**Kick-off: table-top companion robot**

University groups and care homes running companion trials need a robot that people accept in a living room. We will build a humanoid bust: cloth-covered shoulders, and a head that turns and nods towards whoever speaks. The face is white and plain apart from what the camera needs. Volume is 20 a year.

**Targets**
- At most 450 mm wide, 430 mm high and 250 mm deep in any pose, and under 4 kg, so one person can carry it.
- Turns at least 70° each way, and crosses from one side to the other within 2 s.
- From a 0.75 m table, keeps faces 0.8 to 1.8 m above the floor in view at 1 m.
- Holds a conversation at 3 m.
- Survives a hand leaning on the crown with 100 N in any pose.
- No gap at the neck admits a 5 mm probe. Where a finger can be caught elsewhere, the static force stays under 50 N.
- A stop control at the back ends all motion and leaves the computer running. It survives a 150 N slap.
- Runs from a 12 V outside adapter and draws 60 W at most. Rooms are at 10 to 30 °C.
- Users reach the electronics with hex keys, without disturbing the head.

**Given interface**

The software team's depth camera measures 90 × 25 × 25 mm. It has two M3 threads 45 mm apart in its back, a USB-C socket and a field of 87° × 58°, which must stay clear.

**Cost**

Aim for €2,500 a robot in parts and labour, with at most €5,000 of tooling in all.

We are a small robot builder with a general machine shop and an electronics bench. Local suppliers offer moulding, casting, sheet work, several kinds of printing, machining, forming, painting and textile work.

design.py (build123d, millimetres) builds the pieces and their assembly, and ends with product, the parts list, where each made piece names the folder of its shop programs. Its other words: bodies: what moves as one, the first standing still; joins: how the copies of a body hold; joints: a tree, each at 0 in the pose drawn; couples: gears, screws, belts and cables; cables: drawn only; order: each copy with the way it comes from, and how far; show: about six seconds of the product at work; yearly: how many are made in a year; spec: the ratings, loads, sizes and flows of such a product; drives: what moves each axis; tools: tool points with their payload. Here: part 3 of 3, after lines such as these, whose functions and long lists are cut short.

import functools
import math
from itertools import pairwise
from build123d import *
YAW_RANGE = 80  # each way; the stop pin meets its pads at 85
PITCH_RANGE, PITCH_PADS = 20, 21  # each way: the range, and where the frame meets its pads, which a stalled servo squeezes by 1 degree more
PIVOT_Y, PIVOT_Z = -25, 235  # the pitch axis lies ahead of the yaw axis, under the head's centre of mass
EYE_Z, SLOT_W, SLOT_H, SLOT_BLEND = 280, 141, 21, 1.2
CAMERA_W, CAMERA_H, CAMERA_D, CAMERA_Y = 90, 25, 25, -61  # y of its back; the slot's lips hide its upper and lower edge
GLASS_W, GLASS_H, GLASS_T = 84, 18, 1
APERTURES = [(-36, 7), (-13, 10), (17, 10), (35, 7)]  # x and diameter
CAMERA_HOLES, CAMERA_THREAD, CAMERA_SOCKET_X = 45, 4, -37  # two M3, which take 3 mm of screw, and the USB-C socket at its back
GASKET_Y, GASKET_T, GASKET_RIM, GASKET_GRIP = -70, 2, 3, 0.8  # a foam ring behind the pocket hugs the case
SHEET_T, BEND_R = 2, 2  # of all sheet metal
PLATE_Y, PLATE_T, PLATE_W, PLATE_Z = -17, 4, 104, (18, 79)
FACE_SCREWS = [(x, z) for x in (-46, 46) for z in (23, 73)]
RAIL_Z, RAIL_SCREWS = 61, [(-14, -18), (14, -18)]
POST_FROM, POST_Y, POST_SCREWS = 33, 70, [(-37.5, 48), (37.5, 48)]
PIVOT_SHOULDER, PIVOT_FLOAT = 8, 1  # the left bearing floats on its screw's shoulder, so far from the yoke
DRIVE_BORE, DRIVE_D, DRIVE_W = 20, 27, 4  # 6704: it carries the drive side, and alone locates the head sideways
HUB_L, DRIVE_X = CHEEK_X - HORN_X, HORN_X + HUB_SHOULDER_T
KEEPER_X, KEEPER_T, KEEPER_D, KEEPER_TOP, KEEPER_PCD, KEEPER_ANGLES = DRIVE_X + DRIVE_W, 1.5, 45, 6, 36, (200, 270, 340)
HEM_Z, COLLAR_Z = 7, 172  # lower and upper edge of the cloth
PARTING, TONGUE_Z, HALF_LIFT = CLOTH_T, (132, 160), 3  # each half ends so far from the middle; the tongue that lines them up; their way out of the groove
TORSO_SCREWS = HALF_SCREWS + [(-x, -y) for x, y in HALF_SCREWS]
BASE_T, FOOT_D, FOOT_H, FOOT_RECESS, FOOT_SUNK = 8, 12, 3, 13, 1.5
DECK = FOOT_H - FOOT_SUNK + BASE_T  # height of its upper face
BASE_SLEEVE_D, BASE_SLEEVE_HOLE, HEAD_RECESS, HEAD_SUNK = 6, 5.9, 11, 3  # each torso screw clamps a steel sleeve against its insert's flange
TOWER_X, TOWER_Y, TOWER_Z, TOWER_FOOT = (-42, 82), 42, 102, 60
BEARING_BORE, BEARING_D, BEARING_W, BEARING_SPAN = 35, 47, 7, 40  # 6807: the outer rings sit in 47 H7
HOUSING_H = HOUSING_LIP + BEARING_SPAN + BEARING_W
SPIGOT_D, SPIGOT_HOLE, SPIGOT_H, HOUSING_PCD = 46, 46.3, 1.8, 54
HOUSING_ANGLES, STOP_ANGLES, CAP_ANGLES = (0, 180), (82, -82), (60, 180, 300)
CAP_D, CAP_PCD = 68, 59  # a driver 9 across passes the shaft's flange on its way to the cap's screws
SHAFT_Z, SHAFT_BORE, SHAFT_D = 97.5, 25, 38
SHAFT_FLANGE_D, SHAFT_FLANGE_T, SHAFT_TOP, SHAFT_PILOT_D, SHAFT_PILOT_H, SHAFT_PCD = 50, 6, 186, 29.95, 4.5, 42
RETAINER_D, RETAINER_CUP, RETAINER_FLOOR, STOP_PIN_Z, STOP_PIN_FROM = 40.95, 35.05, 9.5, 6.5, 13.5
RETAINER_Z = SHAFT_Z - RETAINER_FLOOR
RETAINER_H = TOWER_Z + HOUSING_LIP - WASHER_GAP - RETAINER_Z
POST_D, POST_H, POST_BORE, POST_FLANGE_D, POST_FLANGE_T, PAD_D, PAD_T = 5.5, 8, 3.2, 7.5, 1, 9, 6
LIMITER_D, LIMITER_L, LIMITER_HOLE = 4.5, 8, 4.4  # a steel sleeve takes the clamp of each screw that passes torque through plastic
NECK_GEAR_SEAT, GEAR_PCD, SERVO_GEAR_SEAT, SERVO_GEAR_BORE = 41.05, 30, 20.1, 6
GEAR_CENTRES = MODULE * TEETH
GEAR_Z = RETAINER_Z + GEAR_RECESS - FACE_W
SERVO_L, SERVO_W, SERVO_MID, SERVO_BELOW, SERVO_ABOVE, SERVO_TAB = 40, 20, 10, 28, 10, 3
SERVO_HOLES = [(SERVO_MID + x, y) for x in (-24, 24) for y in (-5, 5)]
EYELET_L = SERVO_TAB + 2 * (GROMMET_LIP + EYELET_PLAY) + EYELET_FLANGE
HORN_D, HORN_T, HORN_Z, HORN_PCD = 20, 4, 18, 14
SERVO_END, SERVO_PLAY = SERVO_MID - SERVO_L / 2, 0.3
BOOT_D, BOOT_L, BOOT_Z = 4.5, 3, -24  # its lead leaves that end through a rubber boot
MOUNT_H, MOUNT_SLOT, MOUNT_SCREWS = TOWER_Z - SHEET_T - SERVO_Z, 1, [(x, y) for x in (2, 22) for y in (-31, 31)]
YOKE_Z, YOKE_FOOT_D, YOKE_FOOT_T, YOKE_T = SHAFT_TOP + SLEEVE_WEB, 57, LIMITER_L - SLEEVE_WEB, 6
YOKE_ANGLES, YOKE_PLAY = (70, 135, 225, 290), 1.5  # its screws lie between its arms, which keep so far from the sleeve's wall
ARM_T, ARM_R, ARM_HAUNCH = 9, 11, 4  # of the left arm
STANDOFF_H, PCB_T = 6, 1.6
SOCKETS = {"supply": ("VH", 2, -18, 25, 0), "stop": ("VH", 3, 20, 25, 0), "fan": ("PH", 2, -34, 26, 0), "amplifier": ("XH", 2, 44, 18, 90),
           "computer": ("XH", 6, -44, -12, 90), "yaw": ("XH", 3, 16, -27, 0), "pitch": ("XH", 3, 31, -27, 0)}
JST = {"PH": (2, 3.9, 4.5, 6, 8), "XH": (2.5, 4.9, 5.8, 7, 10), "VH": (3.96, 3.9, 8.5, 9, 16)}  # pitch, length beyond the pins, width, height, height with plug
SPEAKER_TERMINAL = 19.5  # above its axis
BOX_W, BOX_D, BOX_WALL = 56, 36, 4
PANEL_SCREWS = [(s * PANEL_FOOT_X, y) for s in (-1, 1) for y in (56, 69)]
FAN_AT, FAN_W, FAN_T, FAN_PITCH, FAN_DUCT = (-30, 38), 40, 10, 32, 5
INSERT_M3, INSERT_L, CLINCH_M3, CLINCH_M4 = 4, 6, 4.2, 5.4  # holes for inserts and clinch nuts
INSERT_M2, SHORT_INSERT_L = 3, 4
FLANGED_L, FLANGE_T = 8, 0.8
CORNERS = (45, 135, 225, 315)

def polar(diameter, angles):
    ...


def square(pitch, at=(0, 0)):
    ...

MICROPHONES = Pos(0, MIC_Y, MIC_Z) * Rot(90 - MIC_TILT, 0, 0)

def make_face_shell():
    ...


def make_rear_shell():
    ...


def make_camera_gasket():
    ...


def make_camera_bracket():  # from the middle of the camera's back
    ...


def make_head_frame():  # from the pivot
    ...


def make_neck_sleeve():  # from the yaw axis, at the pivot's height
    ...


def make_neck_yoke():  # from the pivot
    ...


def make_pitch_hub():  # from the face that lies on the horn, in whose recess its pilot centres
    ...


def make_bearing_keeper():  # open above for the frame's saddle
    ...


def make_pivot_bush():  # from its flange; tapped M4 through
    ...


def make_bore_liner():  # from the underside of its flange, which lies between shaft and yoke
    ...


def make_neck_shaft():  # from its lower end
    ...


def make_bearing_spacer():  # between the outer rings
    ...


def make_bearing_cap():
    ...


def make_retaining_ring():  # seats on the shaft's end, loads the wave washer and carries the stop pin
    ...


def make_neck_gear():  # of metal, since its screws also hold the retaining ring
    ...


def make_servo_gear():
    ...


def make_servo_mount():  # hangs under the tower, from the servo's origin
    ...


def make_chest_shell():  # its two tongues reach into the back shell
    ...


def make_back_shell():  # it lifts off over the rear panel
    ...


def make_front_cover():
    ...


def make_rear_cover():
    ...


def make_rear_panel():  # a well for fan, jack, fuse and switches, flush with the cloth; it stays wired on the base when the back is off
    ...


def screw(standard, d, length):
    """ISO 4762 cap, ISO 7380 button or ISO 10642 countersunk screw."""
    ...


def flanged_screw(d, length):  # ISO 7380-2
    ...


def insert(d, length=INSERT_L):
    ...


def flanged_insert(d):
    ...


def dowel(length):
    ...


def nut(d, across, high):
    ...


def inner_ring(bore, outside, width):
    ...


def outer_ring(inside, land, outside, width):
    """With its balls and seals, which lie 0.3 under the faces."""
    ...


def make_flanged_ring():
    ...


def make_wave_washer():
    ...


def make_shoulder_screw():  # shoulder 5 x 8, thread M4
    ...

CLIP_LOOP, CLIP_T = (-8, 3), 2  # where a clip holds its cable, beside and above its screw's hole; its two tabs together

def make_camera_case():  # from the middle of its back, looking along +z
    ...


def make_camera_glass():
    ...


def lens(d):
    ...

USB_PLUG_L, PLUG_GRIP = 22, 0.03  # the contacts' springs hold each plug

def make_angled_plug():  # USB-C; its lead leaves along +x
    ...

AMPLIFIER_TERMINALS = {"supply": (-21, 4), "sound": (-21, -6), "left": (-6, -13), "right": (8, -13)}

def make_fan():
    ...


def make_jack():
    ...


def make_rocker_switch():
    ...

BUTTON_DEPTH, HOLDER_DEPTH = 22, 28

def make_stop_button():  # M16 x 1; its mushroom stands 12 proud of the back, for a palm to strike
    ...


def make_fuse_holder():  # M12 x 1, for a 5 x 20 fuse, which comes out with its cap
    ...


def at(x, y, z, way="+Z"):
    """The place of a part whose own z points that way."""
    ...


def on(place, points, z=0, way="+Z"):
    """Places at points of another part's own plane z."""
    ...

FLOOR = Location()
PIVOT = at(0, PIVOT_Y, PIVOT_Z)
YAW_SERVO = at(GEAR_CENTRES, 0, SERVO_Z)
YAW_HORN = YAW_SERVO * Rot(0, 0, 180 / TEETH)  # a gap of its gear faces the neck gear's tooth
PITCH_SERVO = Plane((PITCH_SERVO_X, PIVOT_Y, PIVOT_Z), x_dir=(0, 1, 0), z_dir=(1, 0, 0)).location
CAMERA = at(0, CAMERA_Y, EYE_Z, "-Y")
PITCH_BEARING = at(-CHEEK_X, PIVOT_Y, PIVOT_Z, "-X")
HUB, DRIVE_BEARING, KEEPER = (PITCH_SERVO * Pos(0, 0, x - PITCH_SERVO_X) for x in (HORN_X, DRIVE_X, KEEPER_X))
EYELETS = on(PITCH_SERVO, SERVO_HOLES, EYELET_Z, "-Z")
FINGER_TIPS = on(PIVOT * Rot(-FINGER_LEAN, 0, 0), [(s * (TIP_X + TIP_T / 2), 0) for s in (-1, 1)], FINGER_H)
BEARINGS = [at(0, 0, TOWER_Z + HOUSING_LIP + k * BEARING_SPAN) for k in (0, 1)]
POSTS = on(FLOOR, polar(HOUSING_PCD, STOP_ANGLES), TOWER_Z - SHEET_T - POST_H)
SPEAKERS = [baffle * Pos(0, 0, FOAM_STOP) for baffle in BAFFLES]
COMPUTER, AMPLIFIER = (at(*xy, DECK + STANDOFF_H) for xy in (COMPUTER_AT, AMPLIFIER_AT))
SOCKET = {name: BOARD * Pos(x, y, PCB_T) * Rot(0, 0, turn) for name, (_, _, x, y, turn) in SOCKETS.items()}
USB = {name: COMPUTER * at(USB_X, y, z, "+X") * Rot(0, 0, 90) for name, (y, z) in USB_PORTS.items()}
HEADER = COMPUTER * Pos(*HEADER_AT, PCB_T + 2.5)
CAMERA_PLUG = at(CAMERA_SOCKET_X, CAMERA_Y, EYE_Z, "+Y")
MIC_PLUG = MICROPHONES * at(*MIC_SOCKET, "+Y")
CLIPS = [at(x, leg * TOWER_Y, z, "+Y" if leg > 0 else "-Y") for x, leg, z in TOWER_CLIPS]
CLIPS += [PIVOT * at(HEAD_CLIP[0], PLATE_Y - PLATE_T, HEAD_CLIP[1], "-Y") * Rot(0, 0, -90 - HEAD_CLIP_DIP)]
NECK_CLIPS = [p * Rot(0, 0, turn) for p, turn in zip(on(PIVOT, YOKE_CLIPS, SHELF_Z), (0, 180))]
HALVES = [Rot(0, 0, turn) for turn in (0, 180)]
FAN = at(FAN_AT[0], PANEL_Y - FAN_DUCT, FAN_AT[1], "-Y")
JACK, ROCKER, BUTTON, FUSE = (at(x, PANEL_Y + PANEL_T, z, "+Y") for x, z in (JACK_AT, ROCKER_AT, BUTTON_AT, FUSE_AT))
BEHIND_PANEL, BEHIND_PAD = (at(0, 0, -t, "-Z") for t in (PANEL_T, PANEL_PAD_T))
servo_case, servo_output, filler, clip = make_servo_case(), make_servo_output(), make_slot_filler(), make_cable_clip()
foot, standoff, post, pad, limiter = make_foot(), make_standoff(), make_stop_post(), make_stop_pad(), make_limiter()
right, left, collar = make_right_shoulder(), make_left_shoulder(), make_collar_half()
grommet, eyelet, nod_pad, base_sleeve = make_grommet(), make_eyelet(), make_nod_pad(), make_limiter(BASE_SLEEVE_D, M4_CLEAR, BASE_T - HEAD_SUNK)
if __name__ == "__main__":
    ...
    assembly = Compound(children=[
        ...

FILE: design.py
        *[p * inner_ring(BEARING_BORE, 39, BEARING_W) for p in BEARINGS],  # Neck bearing inner
        BEARINGS[0] * Pos(0, 0, BEARING_W) * make_bearing_spacer(),  # Bearing spacer-1
        at(0, 0, TOWER_Z + HOUSING_H) * make_bearing_cap(),  # Bearing cap-1
        *[p * screw("cap", 3, 8) for p in on(FLOOR, polar(CAP_PCD, CAP_ANGLES), TOWER_Z + HOUSING_H + SHEET_T)],  # Cap screw
        *[p * screw("button", 3, 8) for p in on(FLOOR, polar(HOUSING_PCD, HOUSING_ANGLES), TOWER_Z - SHEET_T, "-Z")],  # Housing screw
        *[p * post for p in POSTS],  # Stop post
        *[p * Pos(0, 0, POST_FLANGE_T) * pad for p in POSTS],  # Stop pad
        *[p * at(0, 0, 0, "-Z") * screw("button", 3, 16) for p in POSTS],  # Post screw
        at(0, 0, SHAFT_Z) * make_neck_shaft(),  # Neck shaft-1
        at(0, 0, RETAINER_Z + RETAINER_H) * make_wave_washer(),  # Wave washer-1
        at(0, 0, RETAINER_Z) * make_retaining_ring(),  # Retaining ring-1
        at(-STOP_PIN_FROM, 0, RETAINER_Z + STOP_PIN_Z, "-X") * dowel(16),  # Stop pin-1
        at(0, 0, GEAR_Z) * make_neck_gear(),  # Neck gear-1
        *[p * screw("cap", 2.5, 25) for p in on(FLOOR, polar(GEAR_PCD, CORNERS), GEAR_Z, "-Z")],  # Gear screw
        YAW_SERVO * make_servo_mount(),  # Servo mount-1
        *[p * insert(3) for p in on(YAW_SERVO, MOUNT_SCREWS, MOUNT_H)],  # Mount insert

        *[p * screw("cap", 3, 8) for p in on(YAW_SERVO, MOUNT_SCREWS, MOUNT_H + SHEET_T)],  # Mount screw
        *[p * servo_case for p in (YAW_SERVO, PITCH_SERVO)],  # Servo case
        *[p * servo_output for p in (YAW_HORN, PITCH_SERVO)],  # Servo output
        *[p * flanged_insert(3) for p in on(YAW_SERVO, SERVO_HOLES, SERVO_TAB)],  # Servo insert
        *[p * flanged_screw(3, 8) for p in on(YAW_SERVO, SERVO_HOLES, 0, "-Z")],  # Servo screw
        *[p * grommet for p in on(PITCH_SERVO, SERVO_HOLES)],  # Servo grommet
        *[p * eyelet for p in EYELETS],  # Servo eyelet
        *[p * insert(2, SHORT_INSERT_L) for p in EYELETS],  # Eyelet insert
        *[p * Pos(0, 0, EYELET_L) * screw("cap", 2, 10) for p in EYELETS],  # Eyelet screw
        YAW_HORN * at(0, 0, HORN_Z + LIMITER_L, "-Z") * make_servo_gear(),  # Servo gear-1
        *[p * screw("cap", 3, 12) for p in on(YAW_HORN, polar(HORN_PCD, CORNERS), HORN_Z + LIMITER_L)],  # Pinion screw
        *[p * screw("cap", 3, 20) for p in on(HUB, polar(HORN_PCD, CORNERS), HUB_L + LIMITER_L)],  # Horn screw
        *[p * limiter for s, z in ((YAW_HORN, HORN_Z), (HUB, HUB_L)) for p in on(s, polar(HORN_PCD, CORNERS), z)],  # Screw sleeve
        *[p * limiter for p in on(FLOOR, polar(SHAFT_PCD, YOKE_ANGLES), SHAFT_TOP)],  # Screw sleeve
        HALVES[0] * make_chest_shell(),  # Chest shell-1
        HALVES[1] * make_back_shell(),  # Back shell-1
        *[p * right for p in HALVES],  # Right shoulder
        *[p * left for p in HALVES],  # Left shoulder
        *[p * flanged_insert(4) for p in on(FLOOR, TORSO_SCREWS, DECK)],  # Torso insert
        *[p * flanged_screw(4, 12) for p in on(FLOOR, TORSO_SCREWS, DECK - BASE_T + HEAD_SUNK, "-Z")],  # Torso screw
        HALVES[0] * make_front_cover(),  # Front cover-1
        HALVES[1] * make_rear_cover(),  # Rear cover-1
        *[p * Pos(0, 0, COLLAR_Z) * collar for p in HALVES],  # Collar half
        Location() * make_rear_panel(),  # Rear panel-1
        *[p * flanged_insert(4) for p in on(FLOOR, PANEL_SCREWS, DECK)],  # Panel insert
        FAN * make_fan(),  # Fan-1
        *[p * insert(3) for p in on(FAN, square(FAN_PITCH))],  # Fan insert
        *[p * screw("button", 3, 16) for p in on(FAN, square(FAN_PITCH), FAN_T)],  # Fan screw
        JACK * make_jack(),  # Power jack-1
        JACK * BEHIND_PANEL * nut(8, 13, 4),  # Jack nut-1
        ROCKER * make_rocker_switch(),  # Power switch-1
        BUTTON * make_stop_button(),  # Stop button-1
        BUTTON * BEHIND_PAD * nut(16, 19, 3),  # Button nut-1
        FUSE * make_fuse_holder(),  # Fuse holder-1
        FUSE * BEHIND_PAD * nut(12, 15, 3),  # Holder nut-1
        at(*polar(SHAFT_PCD, [90])[0], SHAFT_TOP - SHAFT_FLANGE_T) * dowel(12),  # Shaft pin-1
        at(0, 0, PIVOT_Z) * make_neck_sleeve(),  # Neck sleeve-1
        PIVOT * make_neck_yoke(),  # Neck yoke-1
        *[p * screw("cap", 3, 12) for p in on(FLOOR, polar(SHAFT_PCD, YOKE_ANGLES), YOKE_Z + YOKE_FOOT_T)],  # Yoke screw
        at(0, 0, SHAFT_TOP + SHAFT_PILOT_H) * make_bore_liner(),  # Bore liner-1
        *[p * insert(3) for p in NECK_CLIPS],  # Clip insert
        *[p * Pos(0, 0, CLIP_T) * screw("button", 3, 8) for p in NECK_CLIPS],  # Clip screw
        *[p * nod_pad for p in FINGER_TIPS],  # Nod pad
        HUB * make_pitch_hub(),  # Pitch hub-1
        DRIVE_BEARING * inner_ring(DRIVE_BORE, 22, DRIVE_W),  # Drive bearing inner-1
        DRIVE_BEARING * outer_ring(22, 25, DRIVE_D, DRIVE_W),  # Drive bearing outer-1
        KEEPER * make_bearing_keeper(),  # Bearing keeper-1
        *[p * insert(3) for p in on(KEEPER, polar(KEEPER_PCD, KEEPER_ANGLES))],  # Keeper insert
        *[p * screw("button", 3, 6) for p in on(KEEPER, polar(KEEPER_PCD, KEEPER_ANGLES), KEEPER_T)],  # Keeper screw
        PITCH_BEARING * Pos(0, 0, -PIVOT_FLOAT - ARM_T) * make_pivot_bush(),  # Pivot bush-1
        PITCH_BEARING * inner_ring(5, 8.5, 5),  # Pitch bearing inner-1
        PITCH_BEARING * make_flanged_ring(),  # Pitch bearing outer-1
        PITCH_BEARING * Pos(0, 0, PIVOT_SHOULDER - PIVOT_FLOAT) * make_shoulder_screw(),  # Pivot screw-1
        PIVOT * make_head_frame(),  # Head frame-1
        *[p * insert(3) for p in on(PIVOT, RAIL_SCREWS, RAIL_Z)],  # Frame insert
        *[PIVOT * at(x, POST_Y, z, "+Y") * insert(3) for x, z in POST_SCREWS],  # Frame insert
        CLIPS[2] * insert(3),  # Frame insert-5
        at(0, CAMERA_Y, EYE_Z) * make_camera_bracket(),  # Camera bracket-1
        *[p * screw("cap", 3, 8) for p in on(PIVOT, RAIL_SCREWS, RAIL_Z + SHEET_T)],  # Bracket screw
        *[p * screw("button", 3, 5) for p in on(CAMERA, [(s * CAMERA_HOLES / 2, 0) for s in (-1, 1)], -SHEET_T, "-Z")],  # Camera screw
        CAMERA * make_camera_case(),  # Camera case-1
        CAMERA * Pos(0, 0, CAMERA_D - GLASS_T) * make_camera_glass(),  # Camera glass-1
        *[CAMERA * Pos(x, 0, CAMERA_D - GLASS_T) * lens(d) for x, d in APERTURES[0::3]],  # Small lens
        *[CAMERA * Pos(x, 0, CAMERA_D - GLASS_T) * lens(d) for x, d in APERTURES[1:3]],  # Large lens
        CAMERA_PLUG * make_angled_plug(),  # Camera plug-1
        at(0, GASKET_Y, EYE_Z, "+Y") * make_camera_gasket(),  # Camera gasket-1
        Location() * make_face_shell(),  # Face shell-1
        *[at(0, 0, EYE_Z) * Rot(0, turn, 0) * at(0, 0, -EYE_Z) * filler for turn in (0, 180)],  # Slot filler
        *[PIVOT * at(x, PLATE_Y - PLATE_T, z, "+Y") * insert(3) for x, z in FACE_SCREWS],  # Face insert
        *[PIVOT * at(x, PLATE_Y, z, "+Y") * screw("cap", 3, 10) for x, z in FACE_SCREWS],  # Shell screw
        Location() * make_rear_shell(),  # Rear head shell-1
        *[PIVOT * at(x, POST_Y + 4, z, "+Y") * screw("cap", 3, 10) for x, z in POST_SCREWS],  # Shell screw
    ])


# ================================================================ the product
def some(name, last, first=1):
    return [f"{name}-{k}" for k in range(first, last + 1)]


def made(folder, material, finish, **more):
    return {"folder": folder, "material": material, "finish": finish, **more}


def unit(name, material, finish, grams, **more):
    return {"bought": name, "material": material, "finish": finish, "grams": grams, **more}


def thread(d, pitch, points, start, end, male=False):
    return [{"male": male, "d": d, "pitch": pitch, "from": [x, y, start], "to": [x, y, end]} for x, y in points]


def joined(copies, to, how):
    return [[copy, to, how] for copy in copies]


def put(copies, way=None, travel=30, frame=FLOOR):
    copies = [copies] if isinstance(copies, str) else copies
    return {"put": copies, **({"from": list((frame * at(0, 0, 0, way)).z_axis.direction), "travel": travel} if way else {})}


def led_in(copies, *moves):
    """A way in of several straight moves, given from the place outward."""
    return {"put": copies, "path": [list(move) for move in moves]}


def half_on(k, name, way, *fittings):
    """Steps that build one half of the torso aside, slide it in from its side, let it down onto the base's dowels and screw it on.
    While its glue cures, the three shells stand dowelled and screwed on a base plate as their jig."""
    (shell, right, left, collar, cover), sides = TORSO_HALVES[k - 1], ("+X", "-X")[::-way]
    return [{"group": name, "steps": [put(shell), put(right, sides[0]), put(left, sides[1]), put(some("Torso insert", 4 * k, 4 * k - 3), "-Z"),
                                      put(cover, "+Y" if way > 0 else "-Y", 100), put(collar, "+Z"), *fittings]},
            led_in([f"@{name}"], (0, 0, HALF_LIFT), (0, 120 * way, 0)), put(some("Torso screw", 4 * k, 4 * k - 3), "-Z")]


def point(body, place, x=0, y=0, z=0, way=(0, 0, 1)):
    """A point of a cable and its direction there, both in a part's own frame."""
    return [body, [round(v, 2) for v in (place * Pos(x, y, z)).position], [round(v, 3) for v in (place * Pos(*way)).position - place.position]]


def via(body, x, y, z, way):
    return [body, [x, y, z], list(way)]


def plugged(name, x=0, way=-1):
    return point("torso", SOCKET[name], x, 0, JST[SOCKETS[name][0]][4], (0, 0, way))


def clipped(body, clip, way):
    """The two ends of a clip's loop; way is along the clip's own y."""
    return [point(body, clip, CLIP_LOOP[0], 4.5 * end * way, CLIP_LOOP[1], (0, way, 0)) for end in (-1, 1)]


def round_tower(z):
    """From the rear panel through the tower, and round its left end to the front, rising to the height z."""
    return [via("torso", -14, 4, z - 20, (-0.5, -0.9, 0)), via("torso", -47, -36, z - 6, (-0.3, -0.9, 0.3)), via("torso", -38, -69, z, (0.9, -0.4, 0.1))]


def cable(d, colour, *through):
    return {"d": d, "finish": f"{colour} rubber", "through": list(through)}


def lead(d, colours, beside, *through):
    """Cores that run side by side, each a step beside the last."""
    steps = [k - (len(colours) - 1) / 2 for k in range(len(colours))]
    return [cable(d, colour, *[[body, [round(v + step * b, 2) for v, b in zip(place, beside)], way] for body, place, way in through]) for colour, step in zip(colours, steps)]


PAIR, SERVO_CORES = ("red", "black"), ("orange", "red", "brown")
X, Y, Z, BACK_X, BACK_Y, BACK_Z = (1, 0, 0), (0, 1, 0), (0, 0, 1), (-1, 0, 0), (0, -1, 0), (0, 0, -1)
WHITE, ORIGIN = "#f2f2f4 paint", [(0, 0)]
SERVO = "serial bus servo 40x20x40, 6 V 2.3 A, 2 N m, metal gears 250:1, reports angle, load and temperature, torque limit and overload cut-out, with horn"
DEPTH_CAMERA = "depth camera 90x25x25, USB-C, 5 V 0.7 A"
NECK_BEARING, PITCH_BALL_BEARING, DRIVE_BALL_BEARING = "ball bearing 6807-2RS 35x47x7", "flanged ball bearing F625-2RS 5x16x5", "ball bearing 6704-2RS 20x27x4"
STOP_BUTTON = "latching stop switch 16 mm with mushroom head 24 mm, 24 V 5 A, with nut"
SERVO_LEAD = (SERVO_END - BOOT_L, 0, BOOT_Z, BACK_X)
TORSO_HALVES = [(shell, f"Right shoulder-{k}", f"Left shoulder-{k}", f"Collar half-{k}", cover)
                for k, shell, cover in ((1, "Chest shell-1", "Front cover-1"), (2, "Back shell-1", "Rear cover-1"))]
AMPLIFIER_LEAD = {name: (*xy, PCB_T + 10) for name, xy in AMPLIFIER_TERMINALS.items()}
BOARD_SOCKETS, BOARD_PLUGS = ([f"{n} {half}-1" for n in ("Power", "Stop", "Fan", "Two-way", "Six-way")] + some(f"Servo {half}", 2) for half in ("socket", "plug"))

product = {
    "name": "Humanoid bust social robot",
    "yearly": 20,
    "pieces": {
        "Face shell": made("face_shell", "PA12", WHITE),
        "Rear head shell": made("rear_shell", "PA12", WHITE),
        "Slot filler": made("slot_filler", "resin", WHITE),
        "Camera gasket": made("camera_gasket", "foam", "black foam"),
        "Camera bracket": made("camera_bracket", "aluminium 5052-H32", "aluminium"),
        "Head frame": made("head_frame", "PA12", "#8c8f94 plastic"),
        "Neck yoke": made("neck_yoke", "PA12", "#8c8f94 plastic"),
        "Pitch hub": made("pitch_hub", "aluminium 6061-T6", "aluminium"),
        "Bearing keeper": made("bearing_keeper", "aluminium 5052-H32", "aluminium"),
        "Pivot bush": made("pivot_bush", "brass C360", "brass", threads=thread(4, 0.7, ORIGIN, 0, ARM_T)),
        "Nod pad": made("nod_pad", "rubber", "black rubber"),
        "Bore liner": made("bore_liner", "PA12", "#8c8f94 plastic"),
        "Neck sleeve": made("neck_sleeve", "PA12", WHITE),
        "Neck shaft": made("neck_shaft", "aluminium 6061-T6", "aluminium", threads=thread(3, 0.5, polar(SHAFT_PCD, YOKE_ANGLES), SHAFT_TOP - SHAFT_Z, SHAFT_TOP - SHAFT_Z - SHAFT_FLANGE_T)),
        "Bearing housing": made("bearing_housing", "aluminium 6061-T6", "aluminium"),
        "Bearing spacer": made("bearing_spacer", "aluminium 6061-T6", "aluminium"),
        "Bearing cap": made("bearing_cap", "aluminium 5052-H32", "aluminium"),
        "Retaining ring": made("retaining_ring", "aluminium 6061-T6", "aluminium"),
        "Stop post": made("stop_post", "aluminium 6061-T6", "aluminium"),
        "Stop pad": made("stop_pad", "rubber", "black rubber"),
        "Neck gear": made("neck_gear", "aluminium 6061-T6", "aluminium"),
        "Servo gear": made("servo_gear", "acetal (POM)", "#ece8dc plastic"),
        "Servo mount": made("servo_mount", "PA12", "#8c8f94 plastic"),
        "Tower": made("tower", "aluminium 5052-H32", "aluminium"),
        "Base plate": made("base_plate", "ABS", "#f2f2f4 plastic"),
        "Chest shell": made("chest_shell", "PA12", "#3c3c40 plastic"),
        "Back shell": made("back_shell", "PA12", "#3c3c40 plastic"),
        "Right shoulder": made("right_shoulder", "PA12", "#3c3c40 plastic"),
        "Left shoulder": made("left_shoulder", "PA12", "#3c3c40 plastic"),
        "Front cover": made("front_cover", "fabric", "#b4b3b6 fabric"),
        "Rear cover": made("rear_cover", "fabric", "#b4b3b6 fabric"),
        "Collar half": made("collar_half", "PA12", "#8c8f94 plastic"),
        "Rear panel": made("rear_panel", "PA12", WHITE),
        "Speaker box": made("speaker_box", "ABS", "#1c1c1e plastic"),
        "Speaker gasket": made("speaker_gasket", "foam", "black foam"),
        "Duct seal": made("duct_seal", "foam", "black foam"),
        "Microphone gasket": made("microphone_gasket", "foam", "black foam"),
        "Power board": made("power_board", "FR4", "green"),
        "Camera case": unit(DEPTH_CAMERA, "aluminium", "aluminium", 68, threads=thread(3, 0.5, [(s * CAMERA_HOLES / 2, 0) for s in (-1, 1)], 0, CAMERA_THREAD)),
        "Camera glass": unit(DEPTH_CAMERA, "glass", "#08090b plastic", 3),
        "Small lens": unit(DEPTH_CAMERA, "glass", "#1d2230 plastic", 0.2),
        "Large lens": unit(DEPTH_CAMERA, "glass", "#2b2a30 plastic", 0.3),
        "Servo case": unit(SERVO, "aluminium", "#202226 paint", 58),
        "Servo output": unit(SERVO, "aluminium", "#b3261e paint", 7, threads=thread(3, 0.5, polar(HORN_PCD, CORNERS), HORN_Z, HORN_Z - HORN_T)),
        "Neck bearing outer": unit(NECK_BEARING, "steel", "steel", 19),
        "Neck bearing inner": unit(NECK_BEARING, "steel", "steel", 11),
        "Pitch bearing outer": unit(PITCH_BALL_BEARING, "steel", "steel", 4),
        "Pitch bearing inner": unit(PITCH_BALL_BEARING, "steel", "steel", 1.4),
        "Drive bearing outer": unit(DRIVE_BALL_BEARING, "steel", "steel", 3.8),
        "Drive bearing inner": unit(DRIVE_BALL_BEARING, "steel", "steel", 2),
        "Servo grommet": unit("servo mounting grommet for a 4.5 hole, bore 3, 40 Shore A", "rubber", "black rubber", 0.1),
        "Servo eyelet": unit("flanged servo eyelet 3x2.5x6.5", "brass", "brass", 0.2),
        "Wave washer": unit("wave spring washer 35.8x39x0.5, 4 waves, free height 2", "spring steel", "steel", 0.8, flexible=True),
        "Pivot screw": unit("shoulder screw 5x8, M4", "stainless steel", "steel", 3, threads=thread(4, 0.7, ORIGIN, -PIVOT_SHOULDER, -PIVOT_SHOULDER - INSERT_L, male=True)),
        "Torso screw": unit("flanged button head screw ISO 7380-2 M4x12", "steel", "blackened steel", 1.9, threads=thread(4, 0.7, ORIGIN, 0, -12, male=True)),
        "Servo screw": unit("flanged button head screw ISO 7380-2 M3x8", "steel", "blackened steel", 0.7, threads=thread(3, 0.5, ORIGIN, 0, -8, male=True)),
        "Base sleeve": unit("knurled compression limiter for M4, 6x4.5x5", "steel", "zinc steel", 0.5),
        "Screw sleeve": unit("knurled compression limiter for M3, 4.5x3.2x8", "steel", "zinc steel", 0.5),
        "Computer": unit("single-board computer 85x56, USB 3 and wireless, 5 V 7 W", "FR4", "#1f6b3a plastic", 46),
        "Heat sink": unit("self-adhesive heat sink 25x25x12", "aluminium", "black paint", 9),
        "Amplifier": unit("class D amplifier module 2 x 5 W, I2S input, 12 V", "FR4", "#1d3f8f plastic", 28),
        "Microphone array": unit("USB microphone array, 4 microphones, 5 V 0.2 A", "FR4", "#15161a plastic", 12),
        "Loudspeaker": unit("loudspeaker 50 mm, 8 ohm 5 W", "steel", "#2a2a2c paint", 110),
        "Fan": unit("fan 40x40x10, 12 V 1 W", "PBT", "black plastic", 14),
        "Power jack": {"bought": "JACK 5.5x2.1"},
        "Jack nut": {"bought": "ISO4035 M8x1"},
        "Power switch": {"bought": "SWITCH rocker"},
        "Stop button": unit(STOP_BUTTON, "aluminium", "#c0281e paint", 12, threads=thread(16, 1, ORIGIN, 0, -12, male=True)),
        "Button nut": unit("panel nut M16x1, 19 across", "brass", "steel", 3, threads=thread(16, 1, ORIGIN, 0, 3)),
        "Fuse holder": unit("panel fuse holder M12 with slow fuse 5x20, 3.15 A", "PBT", "black plastic", 6, threads=thread(12, 1, ORIGIN, 0, -10, male=True)),
        "Holder nut": unit("panel nut M12x1, 15 across", "brass", "steel", 2, threads=thread(12, 1, ORIGIN, 0, 3)),
        "Power socket": unit("JST VH socket, 2 ways, 10 A", "PA66", "#efe9d8 plastic", 1),
        "Power plug": unit("JST VH plug, 2 ways, 10 A", "PA66", "#efe9d8 plastic", 1),
        "Stop socket": unit("JST VH socket, 3 ways, 10 A", "PA66", "#efe9d8 plastic", 1.4),
        "Stop plug": unit("JST VH plug, 3 ways, 10 A", "PA66", "#efe9d8 plastic", 1.3),
        "Fan socket": unit("JST PH socket, 2 ways, 2 A", "PA66", "#efe9d8 plastic", 0.2),
        "Fan plug": unit("JST PH plug, 2 ways, 2 A", "PA66", "#efe9d8 plastic", 0.2),
        "Two-way socket": unit("JST XH socket, 2 ways, 3 A", "PA66", "#efe9d8 plastic", 0.3),
        "Two-way plug": unit("JST XH plug, 2 ways, 3 A", "PA66", "#efe9d8 plastic", 0.3),
        "Servo socket": unit("JST XH socket, 3 ways, 3 A", "PA66", "#efe9d8 plastic", 0.4),
        "Servo plug": unit("JST XH plug, 3 ways, 3 A", "PA66", "#efe9d8 plastic", 0.4),
        "Six-way socket": unit("JST XH socket, 6 ways, 3 A", "PA66", "#efe9d8 plastic", 0.7),
        "Six-way plug": unit("JST XH plug, 6 ways, 3 A", "PA66", "#efe9d8 plastic", 0.7),
        "Header plug": unit("keyed crimp plug 2x20, pitch 2.54", "PBT", "black plastic", 5),
        "USB-A plug": unit("USB-A plug of a ready-made lead", "PVC", "black plastic", 7),
        "USB-C plug": unit("USB-C plug of a ready-made lead", "PVC", "black plastic", 3),
        "Camera plug": unit("right-angle USB-C plug of a ready-made lead", "PVC", "black plastic", 3),
        "Cable clip": unit("nylon P-clip 3.2 mm, which grips a 3.5 mm cable", "PA66", "black plastic", 0.5),
        "Standoff": unit("hexagon standoff M2.5x6, male and female", "brass", "brass", 1.1, threads=thread(2.5, 0.45, ORIGIN, 0, -6, male=True) + thread(2.5, 0.45, ORIGIN, STANDOFF_H, 0.8)),
        "Foot": {"bought": "FOOT 12x3"},
        "Board nut": {"bought": "CLINCH M2.5"},
        "Clinch nut M3": {"bought": "CLINCH M3"},
        "Clinch nut M4": {"bought": "CLINCH M4"},
        "Stop pin": unit("hardened dowel pin ISO 8734 3 m6 x 16", "hardened steel", "steel", 0.9),
        "Shaft pin": {"bought": "ISO2338 3x12"},
        "Base pin": {"bought": "ISO2338 3x8"},
        # The screws of both gears, the horns, the servos, the yoke, the keeper, the stops and the pivot have a locking patch.
        "Base screw": {"bought": "ISO10642 M4x14"},
        "Board screw": {"bought": "ISO4762 M2.5x6"},
        "Gear screw": {"bought": "ISO4762 M2.5x25"},
        **{f"{n} screw": {"bought": "ISO4762 M3x12"} for n in ("Yoke", "Pinion")},
        "Horn screw": {"bought": "ISO4762 M3x20"},
        "Speaker screw": {"bought": "ISO4762 M3x45"},
        "Eyelet screw": {"bought": "ISO4762 M2x10"},
        "Camera screw": {"bought": "ISO7380 M3x5"},
        **{f"{n} screw": {"bought": "ISO7380 M3x6"} for n in ("Button", "Keeper")},
        **{f"{n} screw": {"bought": "ISO7380 M3x8"} for n in ("Housing", "Clip")},
        **{f"{n} screw": {"bought": "ISO7380 M3x16"} for n in ("Post", "Fan")},
        **{f"{n} screw": {"bought": "ISO4762 M3x8"} for n in ("Cap", "Mount", "Bracket")},
        "Shell screw": {"bought": "ISO4762 M3x10"},
        **{f"{n} insert": {"bought": "INSERT M3x6"} for n in ("Speaker", "Mount", "Fan", "Frame", "Face", "Microphone", "Keeper", "Clip")},
        "Eyelet insert": {"bought": "INSERT M2x4"},
        "Servo insert": unit("flanged knurled heat-set insert M3x6, flange 6", "brass", "brass", 0.4, threads=thread(3, 0.5, ORIGIN, 0, INSERT_L)),
        **{f"{n} insert": unit("flanged knurled heat-set insert M4x8, flange 8", "brass", "brass", 1, threads=thread(4, 0.7, ORIGIN, 0, FLANGED_L)) for n in ("Torso", "Panel")},
    },
    "bodies": {
        "torso": ["Base plate-1"],
        "yaw pinion": ["Servo output-1", "Servo gear-1", *some("Pinion screw", 4), *some("Screw sleeve", 4)],
        "neck": ["Neck shaft-1", *some("Neck bearing inner", 2), "Wave washer-1", "Retaining ring-1", "Stop pin-1", "Neck gear-1", *some("Gear screw", 4),
                 "Shaft pin-1", "Neck sleeve-1", "Neck yoke-1", *some("Yoke screw", 4), "Servo case-2", *some("Servo grommet", 4), *some("Servo eyelet", 4),
                 *some("Eyelet insert", 4), *some("Eyelet screw", 4), *some("Screw sleeve", 12, 9), "Pivot bush-1", "Pitch bearing inner-1", "Pivot screw-1",
                 "Drive bearing outer-1", "Bearing keeper-1", *some("Keeper insert", 3), *some("Keeper screw", 3), *some("Nod pad", 2), "Bore liner-1",
                 *some("Cable clip", 5, 4), *some("Clip insert", 2), *some("Clip screw", 2)],
        "head": ["Head frame-1", "Servo output-2", *some("Horn screw", 4), "Pitch bearing outer-1", *some("Frame insert", 5), "Cable clip-3", "Button screw-3",
                 *some("Camera screw", 2), "Camera bracket-1", *some("Bracket screw", 2), "Camera case-1", "Camera glass-1", *some("Small lens", 2),
                 *some("Large lens", 2), "Camera plug-1", "Camera gasket-1", "Face shell-1", *some("Slot filler", 2), *some("Face insert", 4),
                 *some("Shell screw", 6), "Rear head shell-1", *some("Screw sleeve", 8, 5), "Pitch hub-1", "Drive bearing inner-1"],
    },
    "joins": [
        *joined(some("Foot", 6), "Base plate-1", "glue"), ["Heat sink-1", "Computer-1", "glue"],
        *joined(BOARD_SOCKETS, "Power board-1", "solder"),
        *[[plug, socket, "press"] for plug, socket in zip(BOARD_PLUGS, BOARD_SOCKETS)],
        *joined([*some("USB-A plug", 2), "Header plug-1"], "Computer-1", "press"),
        ["USB-C plug-1", "Microphone array-1", "press"], ["Camera plug-1", "Camera case-1", "press"],
        *joined(some("Speaker insert", 4), "Left shoulder-1", "press"), *joined(some("Speaker insert", 8, 5), "Right shoulder-1", "press"),
        *joined(some("Mount insert", 4) + some("Servo insert", 4), "Servo mount-1", "press"),
        *[[f"Torso insert-{k}", shell, "press"] for k, shell in enumerate((s for half in TORSO_HALVES for s in (half[0], *half[:3])), 1)],
        *joined(some("Panel insert", 4) + some("Fan insert", 4), "Rear panel-1", "press"),
        *joined([*some("Eyelet insert", 4), *some("Keeper insert", 3), *some("Clip insert", 2)], "Neck yoke-1", "press"),
        *joined(some("Frame insert", 5), "Head frame-1", "press"), *joined(some("Face insert", 4), "Face shell-1", "press"),
        *joined(some("Microphone insert", 2), "Chest shell-1", "press"),
        # Clinch nuts, screw sleeves, dowels, the pivot bush and these bearing rings are pressed cold. The neck bearings' outer rings lie between lip, spacer and cap.
        *joined(some("Clinch nut M4", 4) + some("Clinch nut M3", 2) + some("Board nut", 4), "Tower-1", "press"),
        *joined(some("Screw sleeve", 4), "Servo gear-1", "press"), *joined(some("Screw sleeve", 8, 5), "Head frame-1", "press"),
        *joined(some("Screw sleeve", 12, 9), "Neck yoke-1", "press"),
        *joined(["Neck bearing inner-2", "Shaft pin-1"], "Neck shaft-1", "press"), ["Stop pin-1", "Retaining ring-1", "press"],
        ["Pitch bearing outer-1", "Head frame-1", "press"], ["Drive bearing inner-1", "Pitch hub-1", "press"],
        *joined(["Drive bearing outer-1", "Pivot bush-1"], "Neck yoke-1", "press"), *joined(some("Base sleeve", 8) + some("Base pin", 4), "Base plate-1", "press"),
        *joined(some("Nod pad", 2), "Neck yoke-1", "glue"),
        *[[piece, half[0], "glue"] for half in TORSO_HALVES for piece in half[1:4]],
        *[[half[4], shell, "glue"] for half in TORSO_HALVES for shell in half[:3]],
        *joined([*some("Slot filler", 2), "Camera gasket-1"], "Face shell-1", "glue"), *[[f"Duct seal-{k}", f"Loudspeaker-{k}", "glue"] for k in (1, 2)],
        ["Power switch-1", "Rear panel-1", "snap"], ["Rear head shell-1", "Face shell-1", "snap"],
    ],
    "joints": [
        {"name": "yaw", "type": "hinge", "on": "torso", "moves": "neck", "at": [0, 0, TOWER_Z + HOUSING_H], "axis": Z, "range": [-YAW_RANGE, YAW_RANGE]},
        {"name": "yaw pinion", "type": "hinge", "on": "torso", "moves": "yaw pinion", "at": [GEAR_CENTRES, 0, GEAR_Z], "axis": Z},
        {"name": "pitch", "type": "hinge", "on": "neck", "moves": "head", "at": [0, PIVOT_Y, PIVOT_Z], "axis": X, "range": [-PITCH_RANGE, PITCH_RANGE]},
    ],
    "couples": [{"follows": "yaw pinion", "drive": "yaw", "ratio": -1, "between": ["Servo gear-1", "Neck gear-1"]}],
    # Rated is a third of stall, and the speeds are the controller's limits. The servos wake limp; it reads their angles and ramps from there.
    # It lets an axis go that stays over its rated load for half a second. The chin keeps 12 mm from the cloth throughout both ranges.
    # The head's two bearings carry its loads. The pitch servo hangs on the hub, and its grommets take only the torque.
    "drives": [
        {"joint": "yaw", "by": ["Servo case-1", "Servo output-1"], "rated": 0.65, "peak": 1.9, "speed": 120, "brake": False},
        {"joint": "pitch", "by": ["Servo case-2", "Servo output-2"], "rated": 0.7, "peak": 2, "speed": 100, "brake": False},
    ],
    "tools": [{"on": "Camera case-1", "at": [0, CAMERA_Y - CAMERA_D, EYE_Z], "payload_kg": 0}],
    # Rails: an outside adapter of 12 V 7.5 A feeds the jack; it passes the panel's fuse and the power switch, on wires and plugs for 10 A,
    #   and a series transistor on the board, which blocks an adapter of the wrong polarity.
    #   The robot takes 2.7 A at most for good, and 5 A for the half second of a stall. The slow 3.15 A fuse bears both, and the adapter gives
    #   2.4 times its rating, so a fault opens it (IEC 60127-2 asks 2.1).
    #   12 V: amplifier (1 A, fused at 1.5 A, two-way lead), fan (0.1 A, fused at 0.25 A, two-way lead) and the two converters.
    #   5 V 5 A from the first converter: computer (3 A, fused at 4 A, two pairs of the six-way lead with its serial line),
    #     and through its USB sockets camera (0.7 A) and microphones (0.2 A).
    #   6 V 5 A from the second converter, whose input the stop button breaks (outer pins of a three-way plug), and which runs only while the controller enables it:
    #     yaw and pitch servos (2.3 A each at stall, each fused at 2.5 A, three-way leads with the bus; the pitch lead is sleeved, since it twists in the neck).
    #   3.3 V 0.1 A from a regulator: the controller, which commands both servos over the one-wire bus, reads back their angle, load and
    #     temperature, and watches the 6 V rail.
    # No mains enters the robot. One standoff ties the tower to the board's ground, as a screen.
    # Each servo holds its own driver and absolute sensor. Neither has a brake: the head is balanced over its pivot, and their gears' friction holds it.
    # The amplifier takes I2S from the computer and drives both loudspeakers.
    "cables": [
        cable(1.8, "red", point("torso", JACK, 2, 0, -13, BACK_Z), via("torso", 7, 53, 23, BACK_Y), via("torso", 15.5, 44, 23, X), point("torso", FUSE, -3, 0, -HOLDER_DEPTH)),
        cable(1.8, "red", point("torso", FUSE, 3, 0, -HOLDER_DEPTH, BACK_Z), via("torso", 26, 44, 32, (-0.5, 0, 0.9)), point("torso", ROCKER, 3.5, 0, -17.1)),
        cable(1.8, "red", point("torso", ROCKER, -3.5, 0, -17.1, BACK_Z), *round_tower(64), via("torso", -16, -73, 70, (0.8, 0, 0.6)), plugged("supply", -2)),
        cable(1.8, "black", point("torso", JACK, -2, 0, -13, BACK_Z), *round_tower(61), via("torso", -12, -73, 69, (0.8, 0, 0.6)), plugged("supply", 2)),
        *lead(1.1, PAIR, (0.6, 0, -1.1), point("torso", FAN, 19.5, 0, FAN_T), *round_tower(67), plugged("fan")),
        *[cable(1.8, "orange", point("torso", BUTTON, 3.5 * s, 0, -BUTTON_DEPTH, BACK_Z), via("torso", 28 + s, 0, 52 - s, BACK_Y), via("torso", 52, -17, 54 - s, (1, -0.1, 0)),
                via("torso", 72, -19, 56 - s, (0.8, -0.6, 0.1)), via("torso", 75, -50, 66 - s, (0, -0.9, 0.4)), via("torso", 42, -73, 77 - s, BACK_X), plugged("stop", 4 * s)) for s in (-1, 1)],
        cable(4, "grey", plugged("computer", way=1), via("torso", -48, -74, 38, BACK_X), via("torso", -64, -58, 42, (-0.1, 1, 0.2)), via("torso", -76, -12, 52, (-0.5, 0.9, 0.1)),
              via("torso", -120, 30, 52, (-0.9, 0.4, -0.2)), point("torso", HEADER, -20, 0, 12, BACK_Z)),
        *lead(1.4, PAIR, (0, 0.6, 1.5), plugged("amplifier", way=1), via("torso", 68, -68, 64, (1, 0, -0.3)), via("torso", 80, -46, 59, Y), via("torso", 84, -8, 52, (0.3, 0.9, -0.3)),
              point("torso", AMPLIFIER, *AMPLIFIER_LEAD["supply"], BACK_Z)),
        cable(3, "blue", point("torso", HEADER, 18, 0, 12), via("torso", -60, 53, 70, X), via("torso", 76, 50, 70, X), point("torso", AMPLIFIER, *AMPLIFIER_LEAD["sound"], BACK_Z)),
        *lead(1.3, PAIR, (1.4, 0, 0), point("torso", AMPLIFIER, *AMPLIFIER_LEAD["right"]), via("torso", 122, 8, 46, (-0.4, -0.3, 0.9)),
              point("torso", SPEAKERS[1], 0, SPEAKER_TERMINAL, -BOX_D - 3), point("torso", SPEAKERS[1], 0, SPEAKER_TERMINAL, -9)),
        *lead(1.3, PAIR, (1, 0.7, 0.7), point("torso", AMPLIFIER, *AMPLIFIER_LEAD["left"]), via("torso", 104, 14, 66, (-0.3, 0.5, 0.8)), via("torso", 70, 52, 76, BACK_X),
              via("torso", -70, 52, 76, BACK_X), point("torso", SPEAKERS[0], 0, SPEAKER_TERMINAL, -BOX_D - 3), point("torso", SPEAKERS[0], 0, SPEAKER_TERMINAL, -9)),
        cable(3.5, "black", point("torso", MIC_PLUG, z=USB_PLUG_L), via("torso", -29, -30, 130, (-0.9, 0.4, 0)), via("torso", -100, -30, 92, (-0.9, 0, -0.4)), via("torso", -122, -10, 84, Y),
              via("torso", -98, 6, 78, (1, 0, -0.2)), via("torso", -50, -8, 62, (0.9, -0.1, -0.4)), via("torso", -35, -6, 42, BACK_Z),
              point("torso", USB["microphones"], z=USB_PLUG_L, way=BACK_Z)),
        *lead(1.3, SERVO_CORES, (0, 0, 1.4), point("torso", YAW_SERVO, *SERVO_LEAD), via("torso", 28, -8, 41, BACK_Y), via("torso", 52, -28, 46, (0.9, -0.3, 0.1)),
              via("torso", 77, -44, 50, BACK_Y), via("torso", 58, -66, 40, (-0.9, -0.2, -0.4)), via("torso", 33, -68, 27, (-0.8, 0, -0.6)), plugged("yaw")),
        cable(3.5, "grey", point("neck", PITCH_SERVO, *SERVO_LEAD), via("neck", -16, -55, 223, BACK_Z), *clipped("neck", NECK_CLIPS[0], 1), via("neck", -10, -14, 208, (0.5, 0.7, -0.4)),
              via("neck", -1, -3, 191, BACK_Z), via("torso", 1, -3, 74, BACK_Z), via("torso", 12, 14, 42, (0.4, 0.1, -0.9)), via("torso", 22, -2, 27, (0.4, -0.9, -0.1)),
              via("torso", 52, -22, 30, (0.9, -0.1, 0.4)), via("torso", 66, -22, 50, (0.2, 0, 1)), via("torso", 68, -34, 62, BACK_Y), via("torso", 66, -45, 50, BACK_Z),
              *clipped("torso", CLIPS[1], -1), via("torso", 66, -57, 22.5, BACK_Y), via("torso", 54, -71, 23, BACK_X), plugged("pitch")),
        # The camera's lead crosses the pitch joint in one free bow of 73 mm, ahead of the servo; at no angle does it bend tighter than 4 diameters.
        cable(3.5, "black", point("head", CAMERA_PLUG, 10, 0, 7.2, X), *clipped("head", CLIPS[2], 1), via("neck", 11, -57, 230.5, (-0.2, 0, -1)),
              *clipped("neck", NECK_CLIPS[1], -1), via("neck", 0, 3, 191, BACK_Z), via("torso", -2, 3, 74, BACK_Z),
              via("torso", -20, 8, 56, (-0.9, 0.4, -0.2)), via("torso", -50, 28, 50, (-0.4, 0.9, 0)),
              via("torso", -45, 46, 59, (0.7, 0.2, 0.7)), *clipped("torso", CLIPS[0], -1), via("torso", -49, 41, 100, (-0.8, -0.6, 0)), via("torso", -54, 27, 88, (0.2, -0.4, -0.9)),
              via("torso", -35, 8, 44, (0.1, 0, -1)), point("torso", USB["camera"], z=USB_PLUG_L, way=BACK_Z)),
    ],
    # Either half of the torso comes off by its four screws with the head in place: first the back, then the front, for which the head is tipped up
    # and microphones and loudspeakers are unplugged.
    "order": [
        put("Base plate-1"), put(some("Base sleeve", 8), "-Z"), put(some("Base pin", 4), "+Z"), put(some("Foot", 6), "-Z"), put(some("Standoff", 12, 5), "+Z"),

        put(["Computer-1", "Amplifier-1"], "+Z"), put(some("Board screw", 12, 5), "+Z"), put("Heat sink-1", "+Z"),
        # The upper bearing is pressed onto the shaft by its inner ring first, so that no press force passes through its balls.
        {"group": "shaft", "steps": [put("Neck shaft-1"), put("Shaft pin-1", "+Z"), put("Bearing cap-1", "-Z", 70), put(["Neck bearing outer-2", "Neck bearing inner-2"], "-Z", 70)]},
        {"group": "spindle", "steps": [put("Bearing housing-1"), put(["Neck bearing outer-1", "Neck bearing inner-1"], "+Z", 60), put("Bearing spacer-1", "+Z", 50),
                                       put("@shaft", "+Z", 70), put(some("Cap screw", 3), "+Z", 60)]},
        {"group": "retainer", "steps": [put("Retaining ring-1"), put("Stop pin-1", "-X")]},
        *[{"group": f"post {k}", "steps": [put(f"Stop post-{k}"), put(f"Stop pad-{k}", "+Z")]} for k in (1, 2)],
        {"group": "pinion", "steps": [put("Servo gear-1"), put(some("Screw sleeve", 4), "+Z")]},
        {"group": "yaw drive", "steps": [put("Servo mount-1"), put(some("Mount insert", 4), "+Z"), put(some("Servo insert", 4), "-Z"), put(["Servo case-1", "Servo output-1"], "-Z"),
                                         led_in(some("Servo screw", 2), (0, 0, -12), (-20, 0, 0)), put(some("Servo screw", 4, 3), "-Z", 45), put("@pinion", "+Z"), put(some("Pinion screw", 4), "+Z")]},
        {"group": "tower", "steps": [put("Tower-1"), put(some("Clinch nut M4", 4), "+Z", 10), put([*some("Board nut", 4), "Clinch nut M3-2"], "+Y", 10), put("Clinch nut M3-1", "-Y", 10),
                                     put("@spindle", "+Z"), put(some("Housing screw", 2), "-Z"), put("@post 1", "-Z"), put("@post 2", "-Z"),
                                     put(some("Post screw", 2), "-Z"), put("Wave washer-1", "-Z"), put("@retainer", "-Z", 110), put("Neck gear-1", "-Z", 100),
                                     put(some("Gear screw", 4), "-Z"), put("@yaw drive", "+X", 70), put(some("Mount screw", 4), "+Z"), put(some("Standoff", 4), "-Y")]},
        put("@tower", "+Z", 80), put(some("Base screw", 4), "-Z"),
        {"group": "board", "steps": [put("Power board-1"), put(BOARD_SOCKETS, "-Y")]},
        put("@board", "-Y", 60), put(some("Board screw", 4), "-Y", 60),
        {"group": "panel", "steps": [put("Rear panel-1"), put(some("Panel insert", 4), "-Z"), put(some("Fan insert", 4), "-Y"), put(["Power jack-1", "Stop button-1", "Fuse holder-1"], "+Y", 40),
                                     put(["Jack nut-1", "Button nut-1", "Holder nut-1"], "-Y"), put("Power switch-1", "+Y", 40), put("Fan-1", "-Y"), put(some("Fan screw", 4), "-Y")]},
        put("@panel", "+Y", 50), put(some("Base screw", 8, 5), "-Z"),
        # The hub is pressed into the drive bearing's inner ring, and the two into the yoke by the outer ring.
        {"group": "hub", "steps": [put("Pitch hub-1"), put(["Drive bearing outer-1", "Drive bearing inner-1"], "+X")]},
        {"group": "yoke", "steps": [put("Neck yoke-1"), put(some("Eyelet insert", 4), "-X", 60), put(some("Keeper insert", 3), "+X"), put(some("Clip insert", 2), "+Z"),
                                    put(some("Screw sleeve", 12, 9), "-Z"), put("Pivot bush-1", "+X", 70), put("@hub", "+X"), put("Bearing keeper-1", "+X"),
                                    put(some("Keeper screw", 3), "+X")]},
        put("Bore liner-1", "+Z", 120), put("Neck sleeve-1", "+Z", 40), put("@yoke", "+Z", 80), put(some("Yoke screw", 4), "+Z", 100),
        # The camera's lead is threaded down the neck and clipped to the shelf before the servo covers it.
        put("Cable clip-5", "+Z", 80), put("Clip screw-2", "+Z", 80),
        # The servo drops in and slides onto the hub's pilot, which lines it up; only then are its eyelets screwed tight.
        {"group": "pitch servo", "steps": [put(["Servo case-2", "Servo output-2"]), put(some("Servo grommet", 4), "+X"), put(some("Servo eyelet", 4), "+X")]},
        led_in(["@pitch servo"], (-1.2, 0, 0), (0, 0, 70)), put(some("Eyelet screw", 4), "-X", 60),
        put("Cable clip-4", "-Y", 12), put("Clip screw-1", "+Z", 80),
        {"group": "camera", "steps": [put(["Camera case-1", "Camera glass-1", *some("Small lens", 2), *some("Large lens", 2)]), put("Camera bracket-1", "+Y"),
                                      put(some("Camera screw", 2), "+Y"), put("Camera plug-1", "+Y")]},
        {"group": "frame", "steps": [put("Head frame-1"), put(some("Frame insert", 2), "+Z"), put(some("Frame insert", 4, 3), "+Y"), put("Frame insert-5", "-Y"),
                                     put(some("Screw sleeve", 8, 5), "+X"), put(["Pitch bearing outer-1", "Pitch bearing inner-1"], "-X", 15)]},
        put("@frame", "+Z", 70), put(some("Horn screw", 4), "+X"), put("Pivot screw-1", "-X"), put(some("Nod pad", 2), "+Z", 15, FINGER_TIPS[0]),
        # The camera is plugged to that lead before it goes onto the frame; the clip under it then sets the bow's length.
        put("@camera", "-Y", 40), put(some("Bracket screw", 2), "+Z"), led_in(["Cable clip-3"], (0, -2, -8), (0, -45, 0)), put("Button screw-3", "-Y", 60),
        put("Cable clip-1", "+Y"), put("Button screw-1", "+Y", 60), put("Cable clip-2", "-Y"), put("Button screw-2", "-Y", 60),
        put(BOARD_PLUGS, "-Y", 60), put("Header plug-1", "+Z", 100),
        led_in(some("USB-A plug", 2), (12, 0, 0), (0, 0, 30), (-40, 0, 0), (0, 120, 0)),
        *[{"group": f"speaker {k}", "steps": [put(f"Speaker box-{k}"), *[put(f"{n}-{k}", "-Y") for n in ("Speaker gasket", "Loudspeaker", "Duct seal")]]} for k in (1, 2)],
        *half_on(1, "front", -1, *[put(copies, "-Z", 30, MICROPHONES) for copies in (some("Microphone insert", 2), "Microphone gasket-1", "Microphone array-1", some("Button screw", 5, 4))],
                 put("USB-C plug-1", "+Y", 8, MICROPHONES), *[put(copies, "+Y", 70) for copies in (some("Speaker insert", 8), "@speaker 1", "@speaker 2", some("Speaker screw", 8))]),
        {"group": "face", "steps": [put("Face shell-1"), put(some("Face insert", 4), "+Y", 40), put("Camera gasket-1", "+Y", 70), put(some("Slot filler", 2), "-Y", 70)]},
        put("@face", "-Y", 100), put(some("Shell screw", 4), "+Y", 100), put("Rear head shell-1", "+Y", 120), put(some("Shell screw", 6, 5), "+Y", 50),
        *half_on(2, "back", 1),
    ],
    "show": [
        {"move": {"yaw": -55, "pitch": -15}, "seconds": 1.1}, {"move": {"pitch": 14}, "seconds": 0.6}, {"move": {"pitch": -8}, "seconds": 0.5},
        {"move": {"yaw": 60, "pitch": 4}, "seconds": 1.7}, {"move": {"pitch": 18}, "seconds": 0.5}, {"move": {"pitch": -10}, "seconds": 0.6},
        {"move": {"yaw": 0, "pitch": 0}, "seconds": 1},
    ],
    "spec": {"size": [395, None, 385], "grams": 3200, "volts": 12, "watts": 60,
             "loads": [{"on": "Face shell-1", "newtons": 100, "way": BACK_Z, "at": [0, -26, 382]},  # a hand that leans on the crown
                       {"on": "Stop button-1", "newtons": 150, "way": BACK_Y, "at": list((BUTTON * Pos(0, 0, 21)).position)}]},  # a slap on the stop button
}
